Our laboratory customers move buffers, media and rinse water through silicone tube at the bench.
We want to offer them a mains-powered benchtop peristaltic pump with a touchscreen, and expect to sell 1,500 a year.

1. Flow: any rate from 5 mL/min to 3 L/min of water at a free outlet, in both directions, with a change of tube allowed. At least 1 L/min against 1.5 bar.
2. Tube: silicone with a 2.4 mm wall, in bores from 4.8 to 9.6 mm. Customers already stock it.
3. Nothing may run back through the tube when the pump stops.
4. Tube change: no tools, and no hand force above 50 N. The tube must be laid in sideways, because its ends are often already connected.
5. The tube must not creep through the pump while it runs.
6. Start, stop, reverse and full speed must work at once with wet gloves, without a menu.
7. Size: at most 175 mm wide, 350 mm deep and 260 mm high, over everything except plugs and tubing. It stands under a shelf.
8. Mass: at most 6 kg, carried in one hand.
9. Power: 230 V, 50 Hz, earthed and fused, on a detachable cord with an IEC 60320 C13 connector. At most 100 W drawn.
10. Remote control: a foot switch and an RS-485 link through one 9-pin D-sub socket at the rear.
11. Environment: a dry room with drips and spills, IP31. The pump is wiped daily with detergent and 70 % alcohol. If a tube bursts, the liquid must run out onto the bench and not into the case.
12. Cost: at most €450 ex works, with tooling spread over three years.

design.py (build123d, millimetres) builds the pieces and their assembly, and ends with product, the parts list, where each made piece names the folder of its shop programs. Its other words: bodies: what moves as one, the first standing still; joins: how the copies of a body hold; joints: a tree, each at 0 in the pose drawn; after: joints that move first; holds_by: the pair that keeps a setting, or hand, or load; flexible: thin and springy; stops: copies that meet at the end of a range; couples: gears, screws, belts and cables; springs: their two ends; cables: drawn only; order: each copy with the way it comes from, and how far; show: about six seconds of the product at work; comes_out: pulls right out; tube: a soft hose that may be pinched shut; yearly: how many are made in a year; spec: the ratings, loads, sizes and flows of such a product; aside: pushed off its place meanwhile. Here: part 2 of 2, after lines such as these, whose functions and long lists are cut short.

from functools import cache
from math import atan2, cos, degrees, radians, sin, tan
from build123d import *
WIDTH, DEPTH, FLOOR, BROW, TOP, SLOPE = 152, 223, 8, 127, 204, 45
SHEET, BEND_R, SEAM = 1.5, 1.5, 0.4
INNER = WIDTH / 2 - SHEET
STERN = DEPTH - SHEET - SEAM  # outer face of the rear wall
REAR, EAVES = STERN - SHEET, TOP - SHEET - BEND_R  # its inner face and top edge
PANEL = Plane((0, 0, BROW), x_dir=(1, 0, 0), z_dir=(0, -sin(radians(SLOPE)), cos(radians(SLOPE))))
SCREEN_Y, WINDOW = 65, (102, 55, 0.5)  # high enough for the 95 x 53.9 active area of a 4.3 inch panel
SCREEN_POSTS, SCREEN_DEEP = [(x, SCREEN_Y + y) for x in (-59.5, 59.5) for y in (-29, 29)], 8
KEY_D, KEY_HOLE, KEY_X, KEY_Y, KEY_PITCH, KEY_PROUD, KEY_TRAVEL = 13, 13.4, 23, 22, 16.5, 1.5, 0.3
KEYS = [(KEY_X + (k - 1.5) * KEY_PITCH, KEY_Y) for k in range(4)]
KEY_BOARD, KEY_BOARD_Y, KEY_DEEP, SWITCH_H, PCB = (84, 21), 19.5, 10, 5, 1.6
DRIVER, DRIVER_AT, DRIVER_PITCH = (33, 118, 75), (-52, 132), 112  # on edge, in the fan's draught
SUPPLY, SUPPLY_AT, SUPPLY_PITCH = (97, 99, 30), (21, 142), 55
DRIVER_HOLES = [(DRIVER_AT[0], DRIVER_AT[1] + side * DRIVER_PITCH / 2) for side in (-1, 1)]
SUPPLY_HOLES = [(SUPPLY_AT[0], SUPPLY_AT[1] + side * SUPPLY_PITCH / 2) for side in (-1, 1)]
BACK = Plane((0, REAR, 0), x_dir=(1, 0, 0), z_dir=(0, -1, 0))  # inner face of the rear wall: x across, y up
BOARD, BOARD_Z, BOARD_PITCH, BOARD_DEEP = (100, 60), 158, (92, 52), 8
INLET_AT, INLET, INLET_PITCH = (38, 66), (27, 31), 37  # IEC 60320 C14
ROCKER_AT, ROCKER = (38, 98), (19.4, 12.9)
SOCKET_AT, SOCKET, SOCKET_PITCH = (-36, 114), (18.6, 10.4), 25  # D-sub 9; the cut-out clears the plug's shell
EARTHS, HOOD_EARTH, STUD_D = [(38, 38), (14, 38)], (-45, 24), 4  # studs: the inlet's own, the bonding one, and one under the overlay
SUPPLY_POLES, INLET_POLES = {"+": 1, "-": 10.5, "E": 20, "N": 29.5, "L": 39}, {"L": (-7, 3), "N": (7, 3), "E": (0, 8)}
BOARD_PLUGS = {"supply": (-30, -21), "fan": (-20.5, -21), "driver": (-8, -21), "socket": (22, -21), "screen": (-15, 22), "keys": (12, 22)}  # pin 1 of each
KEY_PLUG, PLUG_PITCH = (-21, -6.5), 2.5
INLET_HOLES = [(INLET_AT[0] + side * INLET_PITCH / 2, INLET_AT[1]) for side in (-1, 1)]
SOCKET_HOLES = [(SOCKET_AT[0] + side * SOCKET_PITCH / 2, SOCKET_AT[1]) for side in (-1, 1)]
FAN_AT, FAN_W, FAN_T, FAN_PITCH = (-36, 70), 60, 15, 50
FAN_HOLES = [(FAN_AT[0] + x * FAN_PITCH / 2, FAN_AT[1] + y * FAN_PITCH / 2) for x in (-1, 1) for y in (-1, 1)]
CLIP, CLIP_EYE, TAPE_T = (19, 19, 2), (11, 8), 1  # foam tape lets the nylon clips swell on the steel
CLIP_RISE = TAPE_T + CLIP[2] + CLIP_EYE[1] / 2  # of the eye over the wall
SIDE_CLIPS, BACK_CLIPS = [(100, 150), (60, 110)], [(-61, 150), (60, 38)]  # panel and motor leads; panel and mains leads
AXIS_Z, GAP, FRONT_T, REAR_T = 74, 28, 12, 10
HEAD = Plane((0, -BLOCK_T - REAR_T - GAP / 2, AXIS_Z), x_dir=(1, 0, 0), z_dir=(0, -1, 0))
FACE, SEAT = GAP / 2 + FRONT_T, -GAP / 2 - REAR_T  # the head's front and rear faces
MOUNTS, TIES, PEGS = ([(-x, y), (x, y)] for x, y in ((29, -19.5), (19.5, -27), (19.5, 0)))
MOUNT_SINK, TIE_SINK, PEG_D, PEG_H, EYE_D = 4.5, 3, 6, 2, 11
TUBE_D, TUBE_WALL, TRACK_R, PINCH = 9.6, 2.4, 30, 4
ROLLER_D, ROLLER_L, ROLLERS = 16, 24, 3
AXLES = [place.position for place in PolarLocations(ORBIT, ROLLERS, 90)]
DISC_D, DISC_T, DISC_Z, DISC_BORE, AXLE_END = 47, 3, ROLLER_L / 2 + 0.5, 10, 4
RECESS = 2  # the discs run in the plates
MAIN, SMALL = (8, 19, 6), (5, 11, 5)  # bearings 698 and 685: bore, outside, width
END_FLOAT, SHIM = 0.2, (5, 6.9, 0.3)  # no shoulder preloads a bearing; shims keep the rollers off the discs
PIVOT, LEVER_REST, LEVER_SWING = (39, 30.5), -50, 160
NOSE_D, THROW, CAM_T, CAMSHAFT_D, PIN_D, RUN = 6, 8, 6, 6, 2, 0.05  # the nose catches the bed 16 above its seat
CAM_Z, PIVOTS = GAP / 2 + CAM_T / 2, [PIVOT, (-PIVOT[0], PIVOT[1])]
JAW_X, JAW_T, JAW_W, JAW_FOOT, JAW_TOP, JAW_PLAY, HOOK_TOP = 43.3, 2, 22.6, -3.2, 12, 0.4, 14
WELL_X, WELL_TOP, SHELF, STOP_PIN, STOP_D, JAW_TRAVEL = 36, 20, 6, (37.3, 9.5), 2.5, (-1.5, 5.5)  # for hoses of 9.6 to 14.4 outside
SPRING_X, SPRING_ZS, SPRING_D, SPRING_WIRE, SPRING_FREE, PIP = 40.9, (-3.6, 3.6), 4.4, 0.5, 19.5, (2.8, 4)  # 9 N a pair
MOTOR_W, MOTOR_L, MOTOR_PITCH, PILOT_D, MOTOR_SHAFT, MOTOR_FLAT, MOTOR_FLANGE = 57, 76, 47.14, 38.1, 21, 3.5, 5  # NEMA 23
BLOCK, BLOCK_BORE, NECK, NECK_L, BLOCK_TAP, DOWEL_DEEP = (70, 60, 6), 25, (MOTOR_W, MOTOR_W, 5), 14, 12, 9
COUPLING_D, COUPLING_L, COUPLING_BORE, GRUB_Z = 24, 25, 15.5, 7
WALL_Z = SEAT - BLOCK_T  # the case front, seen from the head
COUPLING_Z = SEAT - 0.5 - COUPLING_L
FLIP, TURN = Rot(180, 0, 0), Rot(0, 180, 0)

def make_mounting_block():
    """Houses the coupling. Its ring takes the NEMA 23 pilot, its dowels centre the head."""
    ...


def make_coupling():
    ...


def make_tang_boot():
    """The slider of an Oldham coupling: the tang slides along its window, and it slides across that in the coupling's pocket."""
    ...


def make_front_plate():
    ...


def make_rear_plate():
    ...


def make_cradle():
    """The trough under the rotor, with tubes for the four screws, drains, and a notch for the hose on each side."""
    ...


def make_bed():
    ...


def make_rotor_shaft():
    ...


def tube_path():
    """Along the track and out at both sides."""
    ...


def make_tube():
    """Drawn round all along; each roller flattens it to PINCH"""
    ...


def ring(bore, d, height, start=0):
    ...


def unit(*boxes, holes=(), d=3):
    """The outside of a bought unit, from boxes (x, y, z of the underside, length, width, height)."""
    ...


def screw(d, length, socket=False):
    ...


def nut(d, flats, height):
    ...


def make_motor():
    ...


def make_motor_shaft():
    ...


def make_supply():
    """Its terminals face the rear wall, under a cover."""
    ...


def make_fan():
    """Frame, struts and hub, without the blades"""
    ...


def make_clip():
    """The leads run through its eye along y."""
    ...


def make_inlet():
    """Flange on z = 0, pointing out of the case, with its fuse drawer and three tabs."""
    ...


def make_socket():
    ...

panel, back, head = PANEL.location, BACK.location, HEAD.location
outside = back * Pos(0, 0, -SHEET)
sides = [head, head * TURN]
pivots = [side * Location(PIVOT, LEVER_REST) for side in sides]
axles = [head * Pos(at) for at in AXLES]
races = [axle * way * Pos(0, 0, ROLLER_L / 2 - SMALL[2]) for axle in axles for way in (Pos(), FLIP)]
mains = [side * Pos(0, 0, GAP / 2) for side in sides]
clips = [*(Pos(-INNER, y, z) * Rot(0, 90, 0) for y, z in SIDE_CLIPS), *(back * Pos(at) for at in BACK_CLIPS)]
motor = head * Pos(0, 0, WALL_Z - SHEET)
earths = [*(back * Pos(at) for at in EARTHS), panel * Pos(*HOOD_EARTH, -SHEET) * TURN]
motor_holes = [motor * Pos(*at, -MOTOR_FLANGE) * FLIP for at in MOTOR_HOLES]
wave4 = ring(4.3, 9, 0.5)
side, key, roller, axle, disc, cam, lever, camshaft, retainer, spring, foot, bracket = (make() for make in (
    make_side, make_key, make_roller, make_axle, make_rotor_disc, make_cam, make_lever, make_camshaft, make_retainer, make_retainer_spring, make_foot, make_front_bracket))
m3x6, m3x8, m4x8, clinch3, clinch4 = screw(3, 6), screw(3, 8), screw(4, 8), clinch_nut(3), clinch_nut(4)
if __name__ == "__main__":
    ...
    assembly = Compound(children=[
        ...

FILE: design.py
        *[Pos(*at, FLOOR + SHEET + 3) * m4x8 for at in DRIVER_HOLES],  # Driver screw
        Pos(*SUPPLY_AT, FLOOR + SHEET) * make_supply(),  # Power supply-1
        *[Pos(*at, FLOOR) * FLIP * m3x6 for at in SUPPLY_HOLES],  # Supply screw
        back * Pos(FAN_AT) * make_fan(),  # Fan-1
        *[outside * Pos(at) * FLIP * screw(3, 20) for at in FAN_HOLES],  # Fan screw

        *[back * Pos(*at, FAN_T) * nut(3, 5.5, 2.4) for at in FAN_HOLES],  # Fan nut
        *[at * unit((0, 0, 0, *CLIP[:2], TAPE_T)) for at in clips],  # Clip tape
        *[at * Pos(0, 0, TAPE_T) * make_clip() for at in clips],  # Cable clip
        outside * Pos(INLET_AT) * TURN * make_inlet(),  # Mains inlet-1
        *[back * Pos(at) * clinch3 for at in INLET_HOLES],  # Inlet nut
        *[outside * Pos(*at, -3) * FLIP * m3x8 for at in INLET_HOLES],  # Inlet screw
        outside * Pos(ROCKER_AT) * TURN * unit((0, 0, 0, 21, 15, 2), (0, 0, 2, 16, 10, 3), (0, 0, -11, 19, 12.7, 11), *[(x, 0, -17, 0.8, 4.8, 6) for x in (-3.5, 3.5)]),  # Mains switch-1
        back * Pos(SOCKET_AT) * make_socket(),  # Signal socket-1
        *[outside * Pos(at) * FLIP * (nut(2.5, 4.75, 5) + ring(0, 3, -5)) for at in SOCKET_HOLES],  # Jack screw
        *[at * Pos(0, 0, -SHEET) * ring(0, STUD_D, 12) for at in earths],  # Earth stud
        *[at * ring(4.3, 8, 0.8) for at in earths],  # Toothed washer
        *[at * Pos(0, 0, 0.8) * unit((0, -4, 0, 8, 16, 0.8), (0, -12, 0, 5, 6, 4), holes=[(0, 0, 0, 0.8)], d=4.3) for at in earths],  # Earth lug
        *[at * Pos(0, 0, 1.6) * nut(STUD_D, 7, 3.2) for at in earths],  # Earth nut
        head * Pos(0, 0, WALL_Z) * make_mounting_block(),  # Mounting block-1
        *[head * Pos(*at, SEAT - DOWEL_DEEP) * ring(0, PEG_D, 12) for at in PEGS],  # Dowel
        motor * make_motor(),  # Motor-1
        motor * make_motor_shaft(),  # Motor shaft-1
        *[at * wave4 for at in motor_holes],  # Motor washer
        *[at * Pos(0, 0, 0.5) * screw(4, 16, True) for at in motor_holes],  # Motor screw
        head * Pos(0, 0, COUPLING_Z) * make_coupling(),  # Coupling-1
        head * Pos(0, 0, COUPLING_Z + COUPLING_L) * make_tang_boot(),  # Tang boot-1
        head * Pos(MOTOR_FLAT + 5, 0, COUPLING_Z + GRUB_Z) * Rot(0, 90, 0) * ring(0, 4, -5),  # Set screw-1
        mains[0] * make_front_plate(),  # Front plate-1
        mains[1] * make_rear_plate(),  # Rear plate-1
        head * make_cradle(),  # Cradle-1
        *[head * Pos(*at, -GAP / 2) * ring(3, 4, -6) for at in TIES],  # Insert
        *[head * Pos(*at, FACE - TIE_SINK) * ring(3.2, 6, 0.4) for at in TIES],  # Tie washer
        *[head * Pos(*at, FACE - TIE_SINK + 0.4) * screw(3, 45, True) for at in TIES],  # Tie screw
        *[head * Pos(*at, FACE - MOUNT_SINK) * wave4 for at in MOUNTS],  # Head washer
        *[head * Pos(*at, FACE - MOUNT_SINK + 0.5) * screw(4, 55, True) for at in MOUNTS],  # Head screw
        *[at * Pos(0, 0, RECESS) * ring(MAIN[0], 11.5, MAIN[2]) for at in mains],  # Main inner ring
        *[at * Pos(0, 0, RECESS) * ring(11.6, *MAIN[1:]) for at in mains],  # Main outer ring
        head * make_rotor_shaft(),  # Rotor shaft-1
        *[at * Pos(0, 0, DISC_Z) * disc for at in sides],  # Rotor disc
        *[at * axle for at in axles],  # Axle
        *[at * roller for at in axles],  # Roller
        *[at * ring(SMALL[0], 6.9, SMALL[2]) for at in races],  # Roller inner ring
        *[at * ring(7, *SMALL[1:]) for at in races],  # Roller outer ring
        *[at * ring(*SHIM, SMALL[2]) for at in races],  # Roller shim
        head * make_tube(),  # Tube-1
        head * make_bed(),  # Bed-1
        *[at * camshaft for at in pivots],  # Camshaft
        *[at * lever for at in pivots],  # Lever
        *[at * Pos(0, 0, z) * cam for at in pivots for z in (-CAM_Z, CAM_Z)],  # Cam
        *[at * Pos(0, 5, z) * Rot(90, 0, 0) * ring(0, PIN_D, 10) for at in pivots for z in (0, -CAM_Z, CAM_Z)],  # Cross pin
        *[at * retainer for at in sides],  # Retainer
        *[at * Pos(SPRING_X, SHELF, z) * Rot(-90, 0, 0) * spring for at in sides for z in SPRING_ZS],  # Retainer spring
        *[at * Pos(*STOP_PIN, -13) * ring(0, STOP_D, 26) for at in sides],  # Stop pin
    ])


def copies(name, *numbers):
    """copies("Cam", 4) names all four; copies("Cam", 3, 4) the third and fourth."""
    return [f"{name}-{k}" for k in range(numbers[0] if numbers[1:] else 1, numbers[-1] + 1)]


def at_head(x, y, z=0):
    return list(HEAD.from_local_coords((x, y, z)))


def put(names, way, travel=30):
    return {"put": [names] if isinstance(names, str) else names, "from": list(way), "travel": travel}


def cable(d, colour, *stations):
    return {"d": d, "finish": f"{colour} plastic", "through": [["frame", list(at), list(way)] for at, way in stations]}


def loom(colours, start, leaves, end, arrives, via=(), along=((1, 0, 0), (1, 0, 0))):
    """One wire a colour, side by side at both plugs and bunched at the places between."""
    return [cable(1.4, colour, (Vector(start) + Vector(along[0]) * k * PLUG_PITCH, leaves), *((Vector(at) + bunch(way, k), way) for at, way in via),
                  (Vector(end) + Vector(along[1]) * k * PLUG_PITCH, arrives)) for k, colour in enumerate(colours)]


def bunch(way, k):
    return X * (k % 3 - 1) * 1.4 + X.cross(way) * (k // 3 - 0.5) * 1.4


def made(name, material, finish, **more):
    return {name: {"folder": name.lower().replace(" ", "_"), "material": material, "finish": finish, **more}}


X, Y, Z, OUT = Vector(1, 0, 0), Vector(0, 1, 0), Vector(0, 0, 1), PANEL.z_dir
STEEL, TURNING, SINTERED, PPS = "stainless steel 304", "stainless steel 303", "sintered stainless steel", "PPS-GF40"
MOTOR = "closed-loop stepper motor NEMA 23, 2 N m, 4 A, with encoder and stainless shaft"
SWITCH = "tactile switch 6 x 6 x 5, 2.6 N"
STANDARD = {
    "ISO7045 M3x6": ["Screen screw", "Key board screw", "Board screw", "Supply screw", "Case screw"],
    "ISO7045 M3x8": ["Inlet screw"], "ISO7045 M3x20": ["Fan screw"], "ISO7045 M4x8": ["Foot screw", "Driver screw"], "ISO7045 M4x10": ["Handle screw"],
    "ISO4762 M4x16": ["Motor screw"], "ISO4762 M3x45": ["Tie screw"], "ISO4762 M4x55": ["Head screw"], "DIN137 M4": ["Motor washer", "Head washer"],
    "NYLON M4": ["Handle washer"],  # seals the hole in the roof
    "ISO4026 M4x5": ["Set screw"],  # set with threadlocker
    "CLINCH M3": ["Case nut", "Inlet nut"], "CLINCH M4": ["Foot nut", "Driver nut"], "STUD M4x12": ["Earth stud"],
    "STANDOFF M3x10": ["Key standoff"], "STANDOFF M3x8": ["Screen standoff", "Board standoff"], "INSERT M3x6": ["Insert"],
    "ISO4032 M4": ["Earth nut"], "ISO4032 M3": ["Fan nut"], "SWITCH rocker": ["Mains switch"],
    "BEARING 698": ["Main inner ring", "Main outer ring"], "BEARING 685": ["Roller inner ring", "Roller outer ring"],  # stainless, sealed, clearance C3
}
STAINLESS = {  # the pins are drawn plain, without the ridges and the spring that grip their holes
    "Dowel": "grooved pin ISO 8741 6 x 12", "Cross pin": "coiled spring pin ISO 8750 2 x 10", "Stop pin": "coiled spring pin ISO 8751 2.5 x 26",
    "Tie washer": "spring washer DIN 137 A3", "Roller shim": "shim ring 5 x 6.9 x 0.3",
}
A2 = {"material": STEEL, "finish": "stainless steel"}
HARD = {"material": "stainless steel 420", "finish": "hardened stainless steel"}  # clinch parts in the grade that is sold for stainless sheet
GRADES = {"ISO7045": A2, "ISO4762": A2, "ISO4026": A2, "ISO4032": A2, "DIN137": A2, "CLINCH": HARD, "STANDOFF": HARD, "STUD": HARD, "BEARING": HARD}
HANDS = {"right": (1, 1), "left": (2, -1)}  # copy number, side
BED_PARTS = ["Bed-1", *copies("Cam", 4), *copies("Cross pin", 6), *copies("Retainer spring", 4), *(name for piece in ("Lever", "Camshaft", "Retainer", "Stop pin") for name in copies(piece, 2))]
SIX_WAY = ["red", "grey", "grey", "grey", "grey", "black"]
SPINS, EARTH_STACK = range(1, ROLLERS + 1), ("Toothed washer", "Earth lug", "Earth nut")
supply_pole = {pole: (SUPPLY_AT[0] + x, SUPPLY_AT[1] + SUPPLY[1] / 2, FLOOR + SHEET + 14) for pole, x in SUPPLY_POLES.items()}
inlet_pole = {pole: (INLET_AT[0] - x, STERN - 27, INLET_AT[1] + y) for pole, (x, y) in INLET_POLES.items()}
rocker_pole = [(ROCKER_AT[0] + x, STERN - 17, ROCKER_AT[1]) for x in (3.5, -3.5)]
earth_lug = lambda k, side=0: (EARTHS[k][0] + side * 1.2, REAR - 3, EARTHS[k][1] - 15)
hood_lug = PANEL.from_local_coords((HOOD_EARTH[0], HOOD_EARTH[1] - 12, -SHEET - 4.8))
driver_pole = lambda y: (DRIVER_AT[0], DRIVER_AT[1] + y, FLOOR + SHEET + DRIVER[2] + 8)
side_clip = lambda k, up=0: (CLIP_RISE - INNER, SIDE_CLIPS[k][0], SIDE_CLIPS[k][1] + up)
back_clip = lambda k, across=0: (BACK_CLIPS[k][0] + across, REAR - CLIP_RISE, BACK_CLIPS[k][1])
panel_way = lambda lane: [(back_clip(0, lane), -Z), (side_clip(0, lane), -Y)]
board_plug = lambda name: BACK.from_local_coords((BOARD_PLUGS[name][0], BOARD_Z + BOARD_PLUGS[name][1], BOARD_DEEP - SHEET + PCB))

product = {
    "name": "Peristaltic pump",
    "yearly": 1500,
    "pieces": {
        **made("Hood", STEEL, "stainless steel"), **made("Side", STEEL, "stainless steel"), **made("Chassis", STEEL, "stainless steel"),
        **made("Front bracket", STEEL, "stainless steel"),
        **made("Handle", "aluminium 6063-T6", "aluminium"),

        **made("Overlay", "PC", "#565656 plastic"), **made("Key", "ABS", "white plastic"),
        **made("Screen gasket", "foam", "black rubber"), **made("Key gasket", "foam", "black rubber"),  # soft closed-cell foam, self-adhesive, drawn at its free thickness
        **made("Key board", "FR4", "green plastic"), **made("Control board", "FR4", "green plastic"),
        **made("Mounting block", "aluminium 6061-T6", "aluminium"), **made("Coupling", TURNING, "stainless steel"),
        **made("Tang boot", "acetal (POM)", "black plastic"),  # greased
        **made("Front plate", PPS, "#484848 plastic"), **made("Rear plate", PPS, "#484848 plastic"),
        **made("Cradle", PPS, "#5a5a5a plastic"), **made("Bed", PPS, "#5a5a5a plastic"),
        **made("Rotor shaft", TURNING, "stainless steel"), **made("Rotor disc", STEEL, "stainless steel"),
        **made("Axle", TURNING, "stainless steel"), **made("Roller", STEEL, "stainless steel"),
        **made("Camshaft", TURNING, "stainless steel"), **made("Cam", SINTERED, "blackened steel"), **made("Lever", STEEL, "stainless steel"),
        **made("Retainer", "acetal (POM)", "#303030 plastic"), **made("Retainer spring", STEEL, "stainless steel"),
        **{name: {"bought": size, **GRADES.get(size.split()[0], {})} for size, names in STANDARD.items() for name in names},
        **{name: {"bought": f"{size}, stainless", **A2} for name, size in STAINLESS.items()},
        "Tube": {"bought": "silicone pump tube 4.8 x 2.4", "material": "silicone", "finish": "#dcdcdc plastic", "tube": TUBE_D, "flexible": True},
        "Foot": {"bought": "screw-on rubber foot 19 x 8 with steel washer", "material": "rubber", "finish": "black rubber"},
        "Touchscreen": {"bought": "4.3 inch serial colour touchscreen 5 V 1.5 W", "finish": "#050505 plastic", "grams": 110},

        "Key switch": {"bought": SWITCH, "finish": "black plastic", "grams": 0.3},
        "Key plunger": {"bought": SWITCH, "finish": "black plastic", "grams": 0.05},
        "Motor": {"bought": MOTOR, "finish": "black paint", "grams": 1150},
        "Motor shaft": {"bought": MOTOR, "finish": "stainless steel", "grams": 16},
        "Motor driver": {"bought": "closed-loop stepper driver 24 to 48 V DC 5 A", "finish": "black paint", "grams": 280},
        "Power supply": {"bought": "enclosed power supply 230 V to 24 V DC 75 W, with terminal cover", "finish": "aluminium", "grams": 250, "threads": [
            {"male": False, "d": 3, "pitch": 0.5, "from": [0, y - SUPPLY_AT[1], 0], "to": [0, y - SUPPLY_AT[1], 6]} for x, y in SUPPLY_HOLES]},
        "Fan": {"bought": "axial fan 60 x 60 x 15, 24 V 1.5 W, 25 m3/h", "finish": "black plastic", "grams": 45},  # blows outward
        "Cable clip": {"bought": "stick-on cable clip 19 x 19", "material": "PA6", "finish": "white plastic"},
        "Clip tape": {"bought": "double-sided acrylic foam tape pad 19 x 19 x 1", "material": "foam", "finish": "grey rubber"},
        "Mains inlet": {"bought": "IEC 60320 C14 inlet with fuse T2A 250 V", "finish": "black plastic", "grams": 20},
        "Signal socket": {"bought": "D-sub 9 panel socket, nickel-plated shell, with M3 inserts", "finish": "nickel", "grams": 8, "threads": [
            {"male": False, "d": 3, "pitch": 0.5, "from": [x - SOCKET_AT[0], 0, 0], "to": [x - SOCKET_AT[0], 0, 4]} for x, y in SOCKET_HOLES]},
        "Jack screw": {"bought": "D-sub jack screw M3 with 5 mm post", "material": "brass C360", "finish": "nickel", "threads": [
            {"male": True, "d": 3, "pitch": 0.5, "from": [0, 0, 0], "to": [0, 0, -5]}]},
        "Toothed washer": {"bought": "toothed lock washer DIN 6798 M4", **A2},
        "Earth lug": {"bought": "crimp ring terminal M4, tin-plated", "finish": "tin", "material": "copper"},
    },
    "bodies": {
        "frame": ["Hood-1"],
        "motor": ["Motor shaft-1", "Coupling-1", "Set screw-1", "Tang boot-1"],
        "rotor": ["Rotor shaft-1", *copies("Rotor disc", 2), *copies("Axle", 3),
                  *copies("Main inner ring", 2), *copies("Roller inner ring", 6), *copies("Roller shim", 6)],
        **{f"roller {k}": [f"Roller-{k}", *copies("Roller outer ring", 2 * k - 1, 2 * k)] for k in SPINS},
        "bed": ["Bed-1", *copies("Stop pin", 2), *copies("Retainer spring", 4)],
        **{f"{hand} lever": [f"Lever-{k}", f"Camshaft-{k}", *copies("Cam", 2 * k - 1, 2 * k), *copies("Cross pin", 3 * k - 2, 3 * k)] for hand, (k, _) in HANDS.items()},
        **{f"{hand} retainer": [f"Retainer-{k}"] for hand, (k, _) in HANDS.items()},
        **{f"key {k}": [f"Key-{k}", f"Key plunger-{k}"] for k in range(1, 5)},  # key and plunger only touch
    },
    "joins": [
        *[[name, "Hood-1", "weld"] for name in copies("Side", 2)],  # TIG, ground flush
        *[[f"Front bracket-{k}", name, "weld"] for k in (1, 2) for name in ("Hood-1", f"Side-{k}")],
        *[[f"Foot nut-{k + 2}", f"Front bracket-{k}", "press"] for k in (1, 2)],
        *[[name, "Hood-1", "press"] for name in [*copies("Screen standoff", 4), *copies("Key standoff", 3), "Earth stud-3"]],
        *[[name, "Chassis-1", "press"] for name in [*copies("Case nut", 6), *copies("Foot nut", 2), *copies("Driver nut", 2), *copies("Inlet nut", 2), *copies("Board standoff", 4), *copies("Earth stud", 2)]],
        ["Overlay-1", "Hood-1", "glue"], ["Screen gasket-1", "Hood-1", "glue"], ["Key gasket-1", "Hood-1", "glue"], ["Mains switch-1", "Chassis-1", "snap"],
        *[[f"Clip tape-{k}", name, "glue"] for k, wall in enumerate(("Side-2", "Side-2", "Chassis-1", "Chassis-1"), 1) for name in (wall, f"Cable clip-{k}")],
        *[[name, "Key board-1", "solder"] for name in copies("Key switch", 4)],
        *[[name, "Mounting block-1", "press"] for name in copies("Dowel", 2)],
        *[[name, "Rear plate-1", "press"] for name in copies("Insert", 2)],  # knurled and set hot
        ["Main outer ring-1", "Front plate-1", "press"], ["Main outer ring-2", "Rear plate-1", "press"],
        *[[name, "Rotor shaft-1", "press"] for name in copies("Rotor disc", 2)],  # the main inner rings slide off the shaft, so that the head opens for cleaning
        *[[name, disc, "press"] for name in copies("Axle", 3) for disc in copies("Rotor disc", 2)],
        *[[f"Roller outer ring-{k}", f"Roller-{(k + 1) // 2}", "press"] for k in range(1, 7)],  # the inner rings are shut in between collar and shim
        *[[f"Cross pin-{3 * k - j}", name, "press"] for k in (1, 2) for j, hub in enumerate((f"Cam-{2 * k}", f"Cam-{2 * k - 1}", f"Lever-{k}")) for name in (hub, f"Camshaft-{k}")],
        *[[name, "Bed-1", "press"] for name in copies("Stop pin", 2)],
    ],
    "joints": [
        {"name": "motor", "type": "hinge", "on": "frame", "moves": "motor", "at": at_head(0, 0, WALL_Z), "axis": [0, 1, 0]},
        {"name": "rotor", "type": "hinge", "on": "frame", "moves": "rotor", "at": at_head(0, 0), "axis": [0, 1, 0]},  # stopped by its key before the bed is lifted: there is no interlock
        *[{"name": f"roller {k}", "type": "hinge", "on": "rotor", "moves": f"roller {k}", "at": at_head(*AXLES[k - 1]), "axis": [0, 1, 0]} for k in SPINS],
        {"name": "bed", "type": "slide", "on": "frame", "moves": "bed", "at": at_head(0, TRACK_R), "axis": [0, 0, 1], "range": [0, 45], "comes_out": True,
         "after": {f"{hand} lever": LEVER_SWING for hand in HANDS}, "holds_by": "hand"},  # a hand lifts it by the raised levers
        *[{"name": f"{hand} lever", "type": "hinge", "on": "bed", "moves": f"{hand} lever", "at": at_head(way * PIVOT[0], PIVOT[1]), "axis": [0, -way, 0],
           "range": [0, LEVER_SWING]} for hand, (k, way) in HANDS.items()],
        *[{"name": f"{hand} retainer", "type": "slide", "on": "bed", "moves": f"{hand} retainer", "at": at_head(way * JAW_X, SHELF), "axis": [0, 0, 1],
           "range": list(JAW_TRAVEL)} for hand, (k, way) in HANDS.items()],
        *[{"name": f"key {k}", "type": "slide", "on": "frame", "moves": f"key {k}", "at": list(PANEL.from_local_coords(at)), "axis": list(-OUT),
           "range": [0, KEY_TRAVEL]} for k, at in enumerate(KEYS, 1)],
    ],
    "couples": [{"follows": "rotor", "drive": "motor", "ratio": 1, "between": ["Rotor shaft-1", "Tang boot-1"]}],  # each shaft runs in two bearings of its own
    "stops": [
        *[{"joint": f"{hand} lever", "at": at, "between": [f"Lever-{k}", "Bed-1"]} for hand, (k, _) in HANDS.items() for at in (0, LEVER_SWING)],
        *[{"joint": f"{hand} retainer", "at": at, "between": [f"Retainer-{k}", other]} for hand, (k, _) in HANDS.items() for at, other in zip(JAW_TRAVEL, (f"Stop pin-{k}", "Bed-1"))],
        {"joint": "bed", "at": 0, "between": ["Bed-1", "Front plate-1"]},
    ],
    "springs": [{"copy": f"Retainer spring-{2 * k - 1 + j}", "from": [f"{hand} retainer", at_head(way * SPRING_X, SHELF, way * z)], "to": ["bed", at_head(way * SPRING_X, WELL_TOP, way * z)]}
                for hand, (k, way) in HANDS.items() for j, z in enumerate(SPRING_ZS)],
    "cables": [  # mains on the right, in insulated receptacles; the hood's leads on the left, with service loops that are drawn short
        cable(2.4, "brown", (inlet_pole["L"], -Y), (rocker_pole[0], Y)),
        cable(2.4, "brown", (rocker_pole[1], -Y), ((62, 195, 85), -Z), (back_clip(1, 2), -Z), (supply_pole["L"], -Y)),
        cable(2.4, "blue", (inlet_pole["N"], -Y), ((45, 190, 52), X), (back_clip(1, -2), -Z), (supply_pole["N"], -Y)),
        cable(2.4, "green", (inlet_pole["E"], -Y), ((20, 190, 55), -Z), ((28, 205, 18), Y), (earth_lug(0), Z)),
        cable(2.4, "green", (supply_pole["E"], Y), ((26, 208, 14), -X), (earth_lug(1, 1), Z)),
        cable(2.4, "green", (earth_lug(1, -1), -Z), ((2, 205, 60), Z), ((-30, 190, 135), -X), (side_clip(0, 4), -Y), (hood_lug, OUT)),
        *[cable(2, colour, (supply_pole[pole], Y), ((x, 197, 50), Z), (driver_pole(x + 44), -Z)) for pole, colour, x in (("+", "red", -8), ("-", "black", -4))],
        *[cable(1.6, colour, (supply_pole[pole], Y), ((x, 200, 70), Z), (board_plug("supply") + X * x, Y)) for pole, colour, x in (("+", "red", 0), ("-", "black", PLUG_PITCH))],
        *loom(["red", "black"], board_plug("fan"), -Y, (FAN_AT[0] + 18, REAR - FAN_T / 2, FAN_AT[1] + FAN_W / 2), -Z),
        *loom(["red", "blue", "white", "black"], (-MOTOR_W / 2, 40, AXIS_Z), -X, driver_pole(-28), -Z, [(side_clip(1, 3), Y)], along=(Y, Y)),  # two phases
        cable(5, "black", ((-24, MOTOR_L + 8, AXIS_Z), -X), ((-50, 50, 90), Z - X), (side_clip(1, -2), Y), (driver_pole(-38), -Z)),  # encoder
        *loom(SIX_WAY, board_plug("driver"), -Y, driver_pole(10), -Z, along=(X, Y)),  # 5 V, step, direction, enable, alarm, ground
        *loom(["grey", "black", "yellow", "white", "grey", "grey", "black"], board_plug("socket"), -Y, (SOCKET_AT[0] - 3 * PLUG_PITCH, REAR - 9, SOCKET_AT[1]), Y),
        *loom(["red", "black", "yellow", "white"], board_plug("screen"), -Y, PANEL.from_local_coords((-4, SCREEN_Y, -SCREEN_DEEP - PCB - 5)), OUT, panel_way(1.5)),
        *loom(SIX_WAY, board_plug("keys"), -Y, PANEL.from_local_coords((KEY_X + KEY_PLUG[0], KEY_BOARD_Y + KEY_PLUG[1], -KEY_DEEP - PCB)), OUT, panel_way(-3)),
    ],
    "order": [
        {"put": ["Hood-1"]}, put([*copies("Screen standoff", 4), *copies("Key standoff", 3), "Earth stud-3"], OUT), put("Side-1", X), put("Side-2", -X),
        *[step for k in (1, 2) for step in ({"group": f"bracket {k}", "steps": [{"put": [f"Front bracket-{k}"]}, put(f"Foot nut-{k + 2}", Z)]}, put(f"@bracket {k}", -Y))],
        put(copies("Foot", 3, 4), -Z), put(copies("Foot screw", 3, 4), -Z),
        *[put(f"{name}-3", -OUT, 15) for name in EARTH_STACK], put("Handle-1", Z), put(copies("Handle washer", 2), -Z), put(copies("Handle screw", 2), -Z),
        put("Screen gasket-1", -OUT), put("Touchscreen-1", -OUT), put(copies("Screen screw", 4), -OUT, 10), put("Key gasket-1", -OUT, 12), put(copies("Key", 4), -OUT, 10),
        {"group": "keypad", "steps": [{"put": ["Key board-1"]}, put(copies("Key switch", 4) + copies("Key plunger", 4), OUT)]},
        put("@keypad", -OUT, 15), put(copies("Key board screw", 3), -OUT, 10), put("Overlay-1", OUT),
        {"group": "block", "steps": [{"put": ["Mounting block-1"]}, put(copies("Dowel", 2), -Y)]}, put("@block", -Y),
        {"group": "motor", "steps": [{"put": ["Motor-1", "Motor shaft-1"]}, put("Coupling-1", -Y), put("Set screw-1", X)]},
        put("@motor", Y, 60), put(copies("Motor washer", 4), Y, 90), put(copies("Motor screw", 4), Y, 90), put(copies("Clip tape", 2), X), put(copies("Cable clip", 2), X),
        {"group": "chassis", "steps": [
            {"put": ["Chassis-1"]}, put(copies("Case nut", 3), -X), put(copies("Case nut", 4, 6), X), put(copies("Foot nut", 2), Z), put(copies("Driver nut", 2), -Z),
            put(copies("Inlet nut", 2), -Y), put(copies("Board standoff", 4) + copies("Earth stud", 2), Y), put(copies("Foot", 2), -Z), put(copies("Foot screw", 2), -Z),
            put(["Mains inlet-1", "Mains switch-1"], Y, 40), put("Signal socket-1", -Y), put(copies("Inlet screw", 2) + copies("Jack screw", 2), Y),
            *[put(copies(name, 2), -Y) for name in EARTH_STACK], put("Control board-1", -Y), put(copies("Board screw", 4), -Y),
            put(copies("Clip tape", 3, 4), -Y), put(["Fan-1", *copies("Cable clip", 3, 4)], -Y), put(copies("Fan screw", 4), Y), put(copies("Fan nut", 4), -Y),
            put("Power supply-1", Z), put(copies("Supply screw", 2), -Z), put("Motor driver-1", Z), put(copies("Driver screw", 2), Z)]},
        put("@chassis", -Z, 200), put(copies("Case screw", 3), X), put(copies("Case screw", 4, 6), -X),
        {"group": "head", "steps": [
            {"put": ["Rear plate-1"]}, put(copies("Insert", 2), -Y), put(["Main inner ring-2", "Main outer ring-2"], -Y),
            {"group": "rotor", "steps": [
                {"put": ["Rotor shaft-1"]}, put("Rotor disc-2", Y),
                *[step for k in SPINS for step in ({"group": f"roller {k}", "steps": [
                    {"put": [f"Roller-{k}"]}, put([f"Roller inner ring-{2 * k}", f"Roller outer ring-{2 * k}"], Y), put(f"Axle-{k}", -Y),
                    put([f"Roller inner ring-{2 * k - 1}", f"Roller outer ring-{2 * k - 1}"], -Y),
                    put(f"Roller shim-{2 * k}", Y), put(f"Roller shim-{2 * k - 1}", -Y)]}, put(f"@roller {k}", -Y, 45))],
                put("Rotor disc-1", -Y)]},
            put("@rotor", -Y), put("Cradle-1", -Y, 45),
            {"group": "bed", "steps": [
                {"put": ["Bed-1"]}, put(copies("Retainer spring", 4), -Z), put(copies("Retainer", 2), -Z), put(copies("Stop pin", 2), -Y),
                put(copies("Lever", 2), Z), put(copies("Camshaft", 2), -Y, 40), put(["Cam-2", "Cam-3"], -Y), put(["Cam-1", "Cam-4"], Y),
                *[put(copies("Cross pin", 3 * k - 2, 3 * k), Vector(way, 0, tan(radians(LEVER_REST + 90))).normalized(), 15) for k, way in HANDS.values()]]},
            put("@bed", -Y, 45),  # sideways, as it is drawn locked; in use it drops in from above with its levers up
            {"group": "front", "steps": [{"put": ["Front plate-1"]}, put(["Main inner ring-1", "Main outer ring-1"], Y)]},
            put("@front", -Y), put(copies("Tie washer", 2), -Y), put(copies("Tie screw", 2), -Y, 50)]},
        put("Tang boot-1", -Y), put("@head", -Y), put(copies("Head washer", 2), -Y), put(copies("Head screw", 2), -Y, 60),
        {"put": ["Tube-1"], "path": [[0, 0, 75], [0, -130, 0]], "aside": {name: [0, 0, 110] for name in BED_PARTS}},  # the bed is lifted out by its raised levers
    ],
    "show": [
        {"move": {f"{hand} lever": LEVER_SWING for hand in HANDS}, "seconds": 0.8}, {"move": {"bed": 35}, "seconds": 0.8},
        {"move": {"bed": 0}, "seconds": 0.8}, {"move": {f"{hand} lever": 0 for hand in HANDS}, "seconds": 0.8},
        {"move": {"key 1": KEY_TRAVEL}, "seconds": 0.2}, {"move": {"key 1": 0}, "seconds": 0.2},
        {"move": {"motor": 1080, **{f"roller {k}": -1080 * (TRACK_R - PINCH) / (ROLLER_D / 2) for k in SPINS}}, "seconds": 3, "steady": True},
    ],
    "spec": {
        "grams": 5300, "volts": 230, "watts": 75, "ip": 31,
        "flows": [{"of": "water", "bar": 3, "in": at_head(*tube_path() @ 0.03), "out": at_head(*tube_path() @ 0.97), "bore": TUBE_D - 2 * TUBE_WALL}],  # the head's rating; over 1.7 bar, long runs need a harder hose than silicone
        "loads": [{"on": "Handle-1", "newtons": 100, "way": [0, 0, 1]}, {"joint": "right lever", "newtons": 100}, {"joint": "rotor", "newton_metres": 2},
                  {"on": "Bed-1", "newtons": 200, "way": [0, 0, 1], "at": at_head(0, TRACK_R)}],  # the hose's push; it returns through the rotor and never reaches the case
    },
}
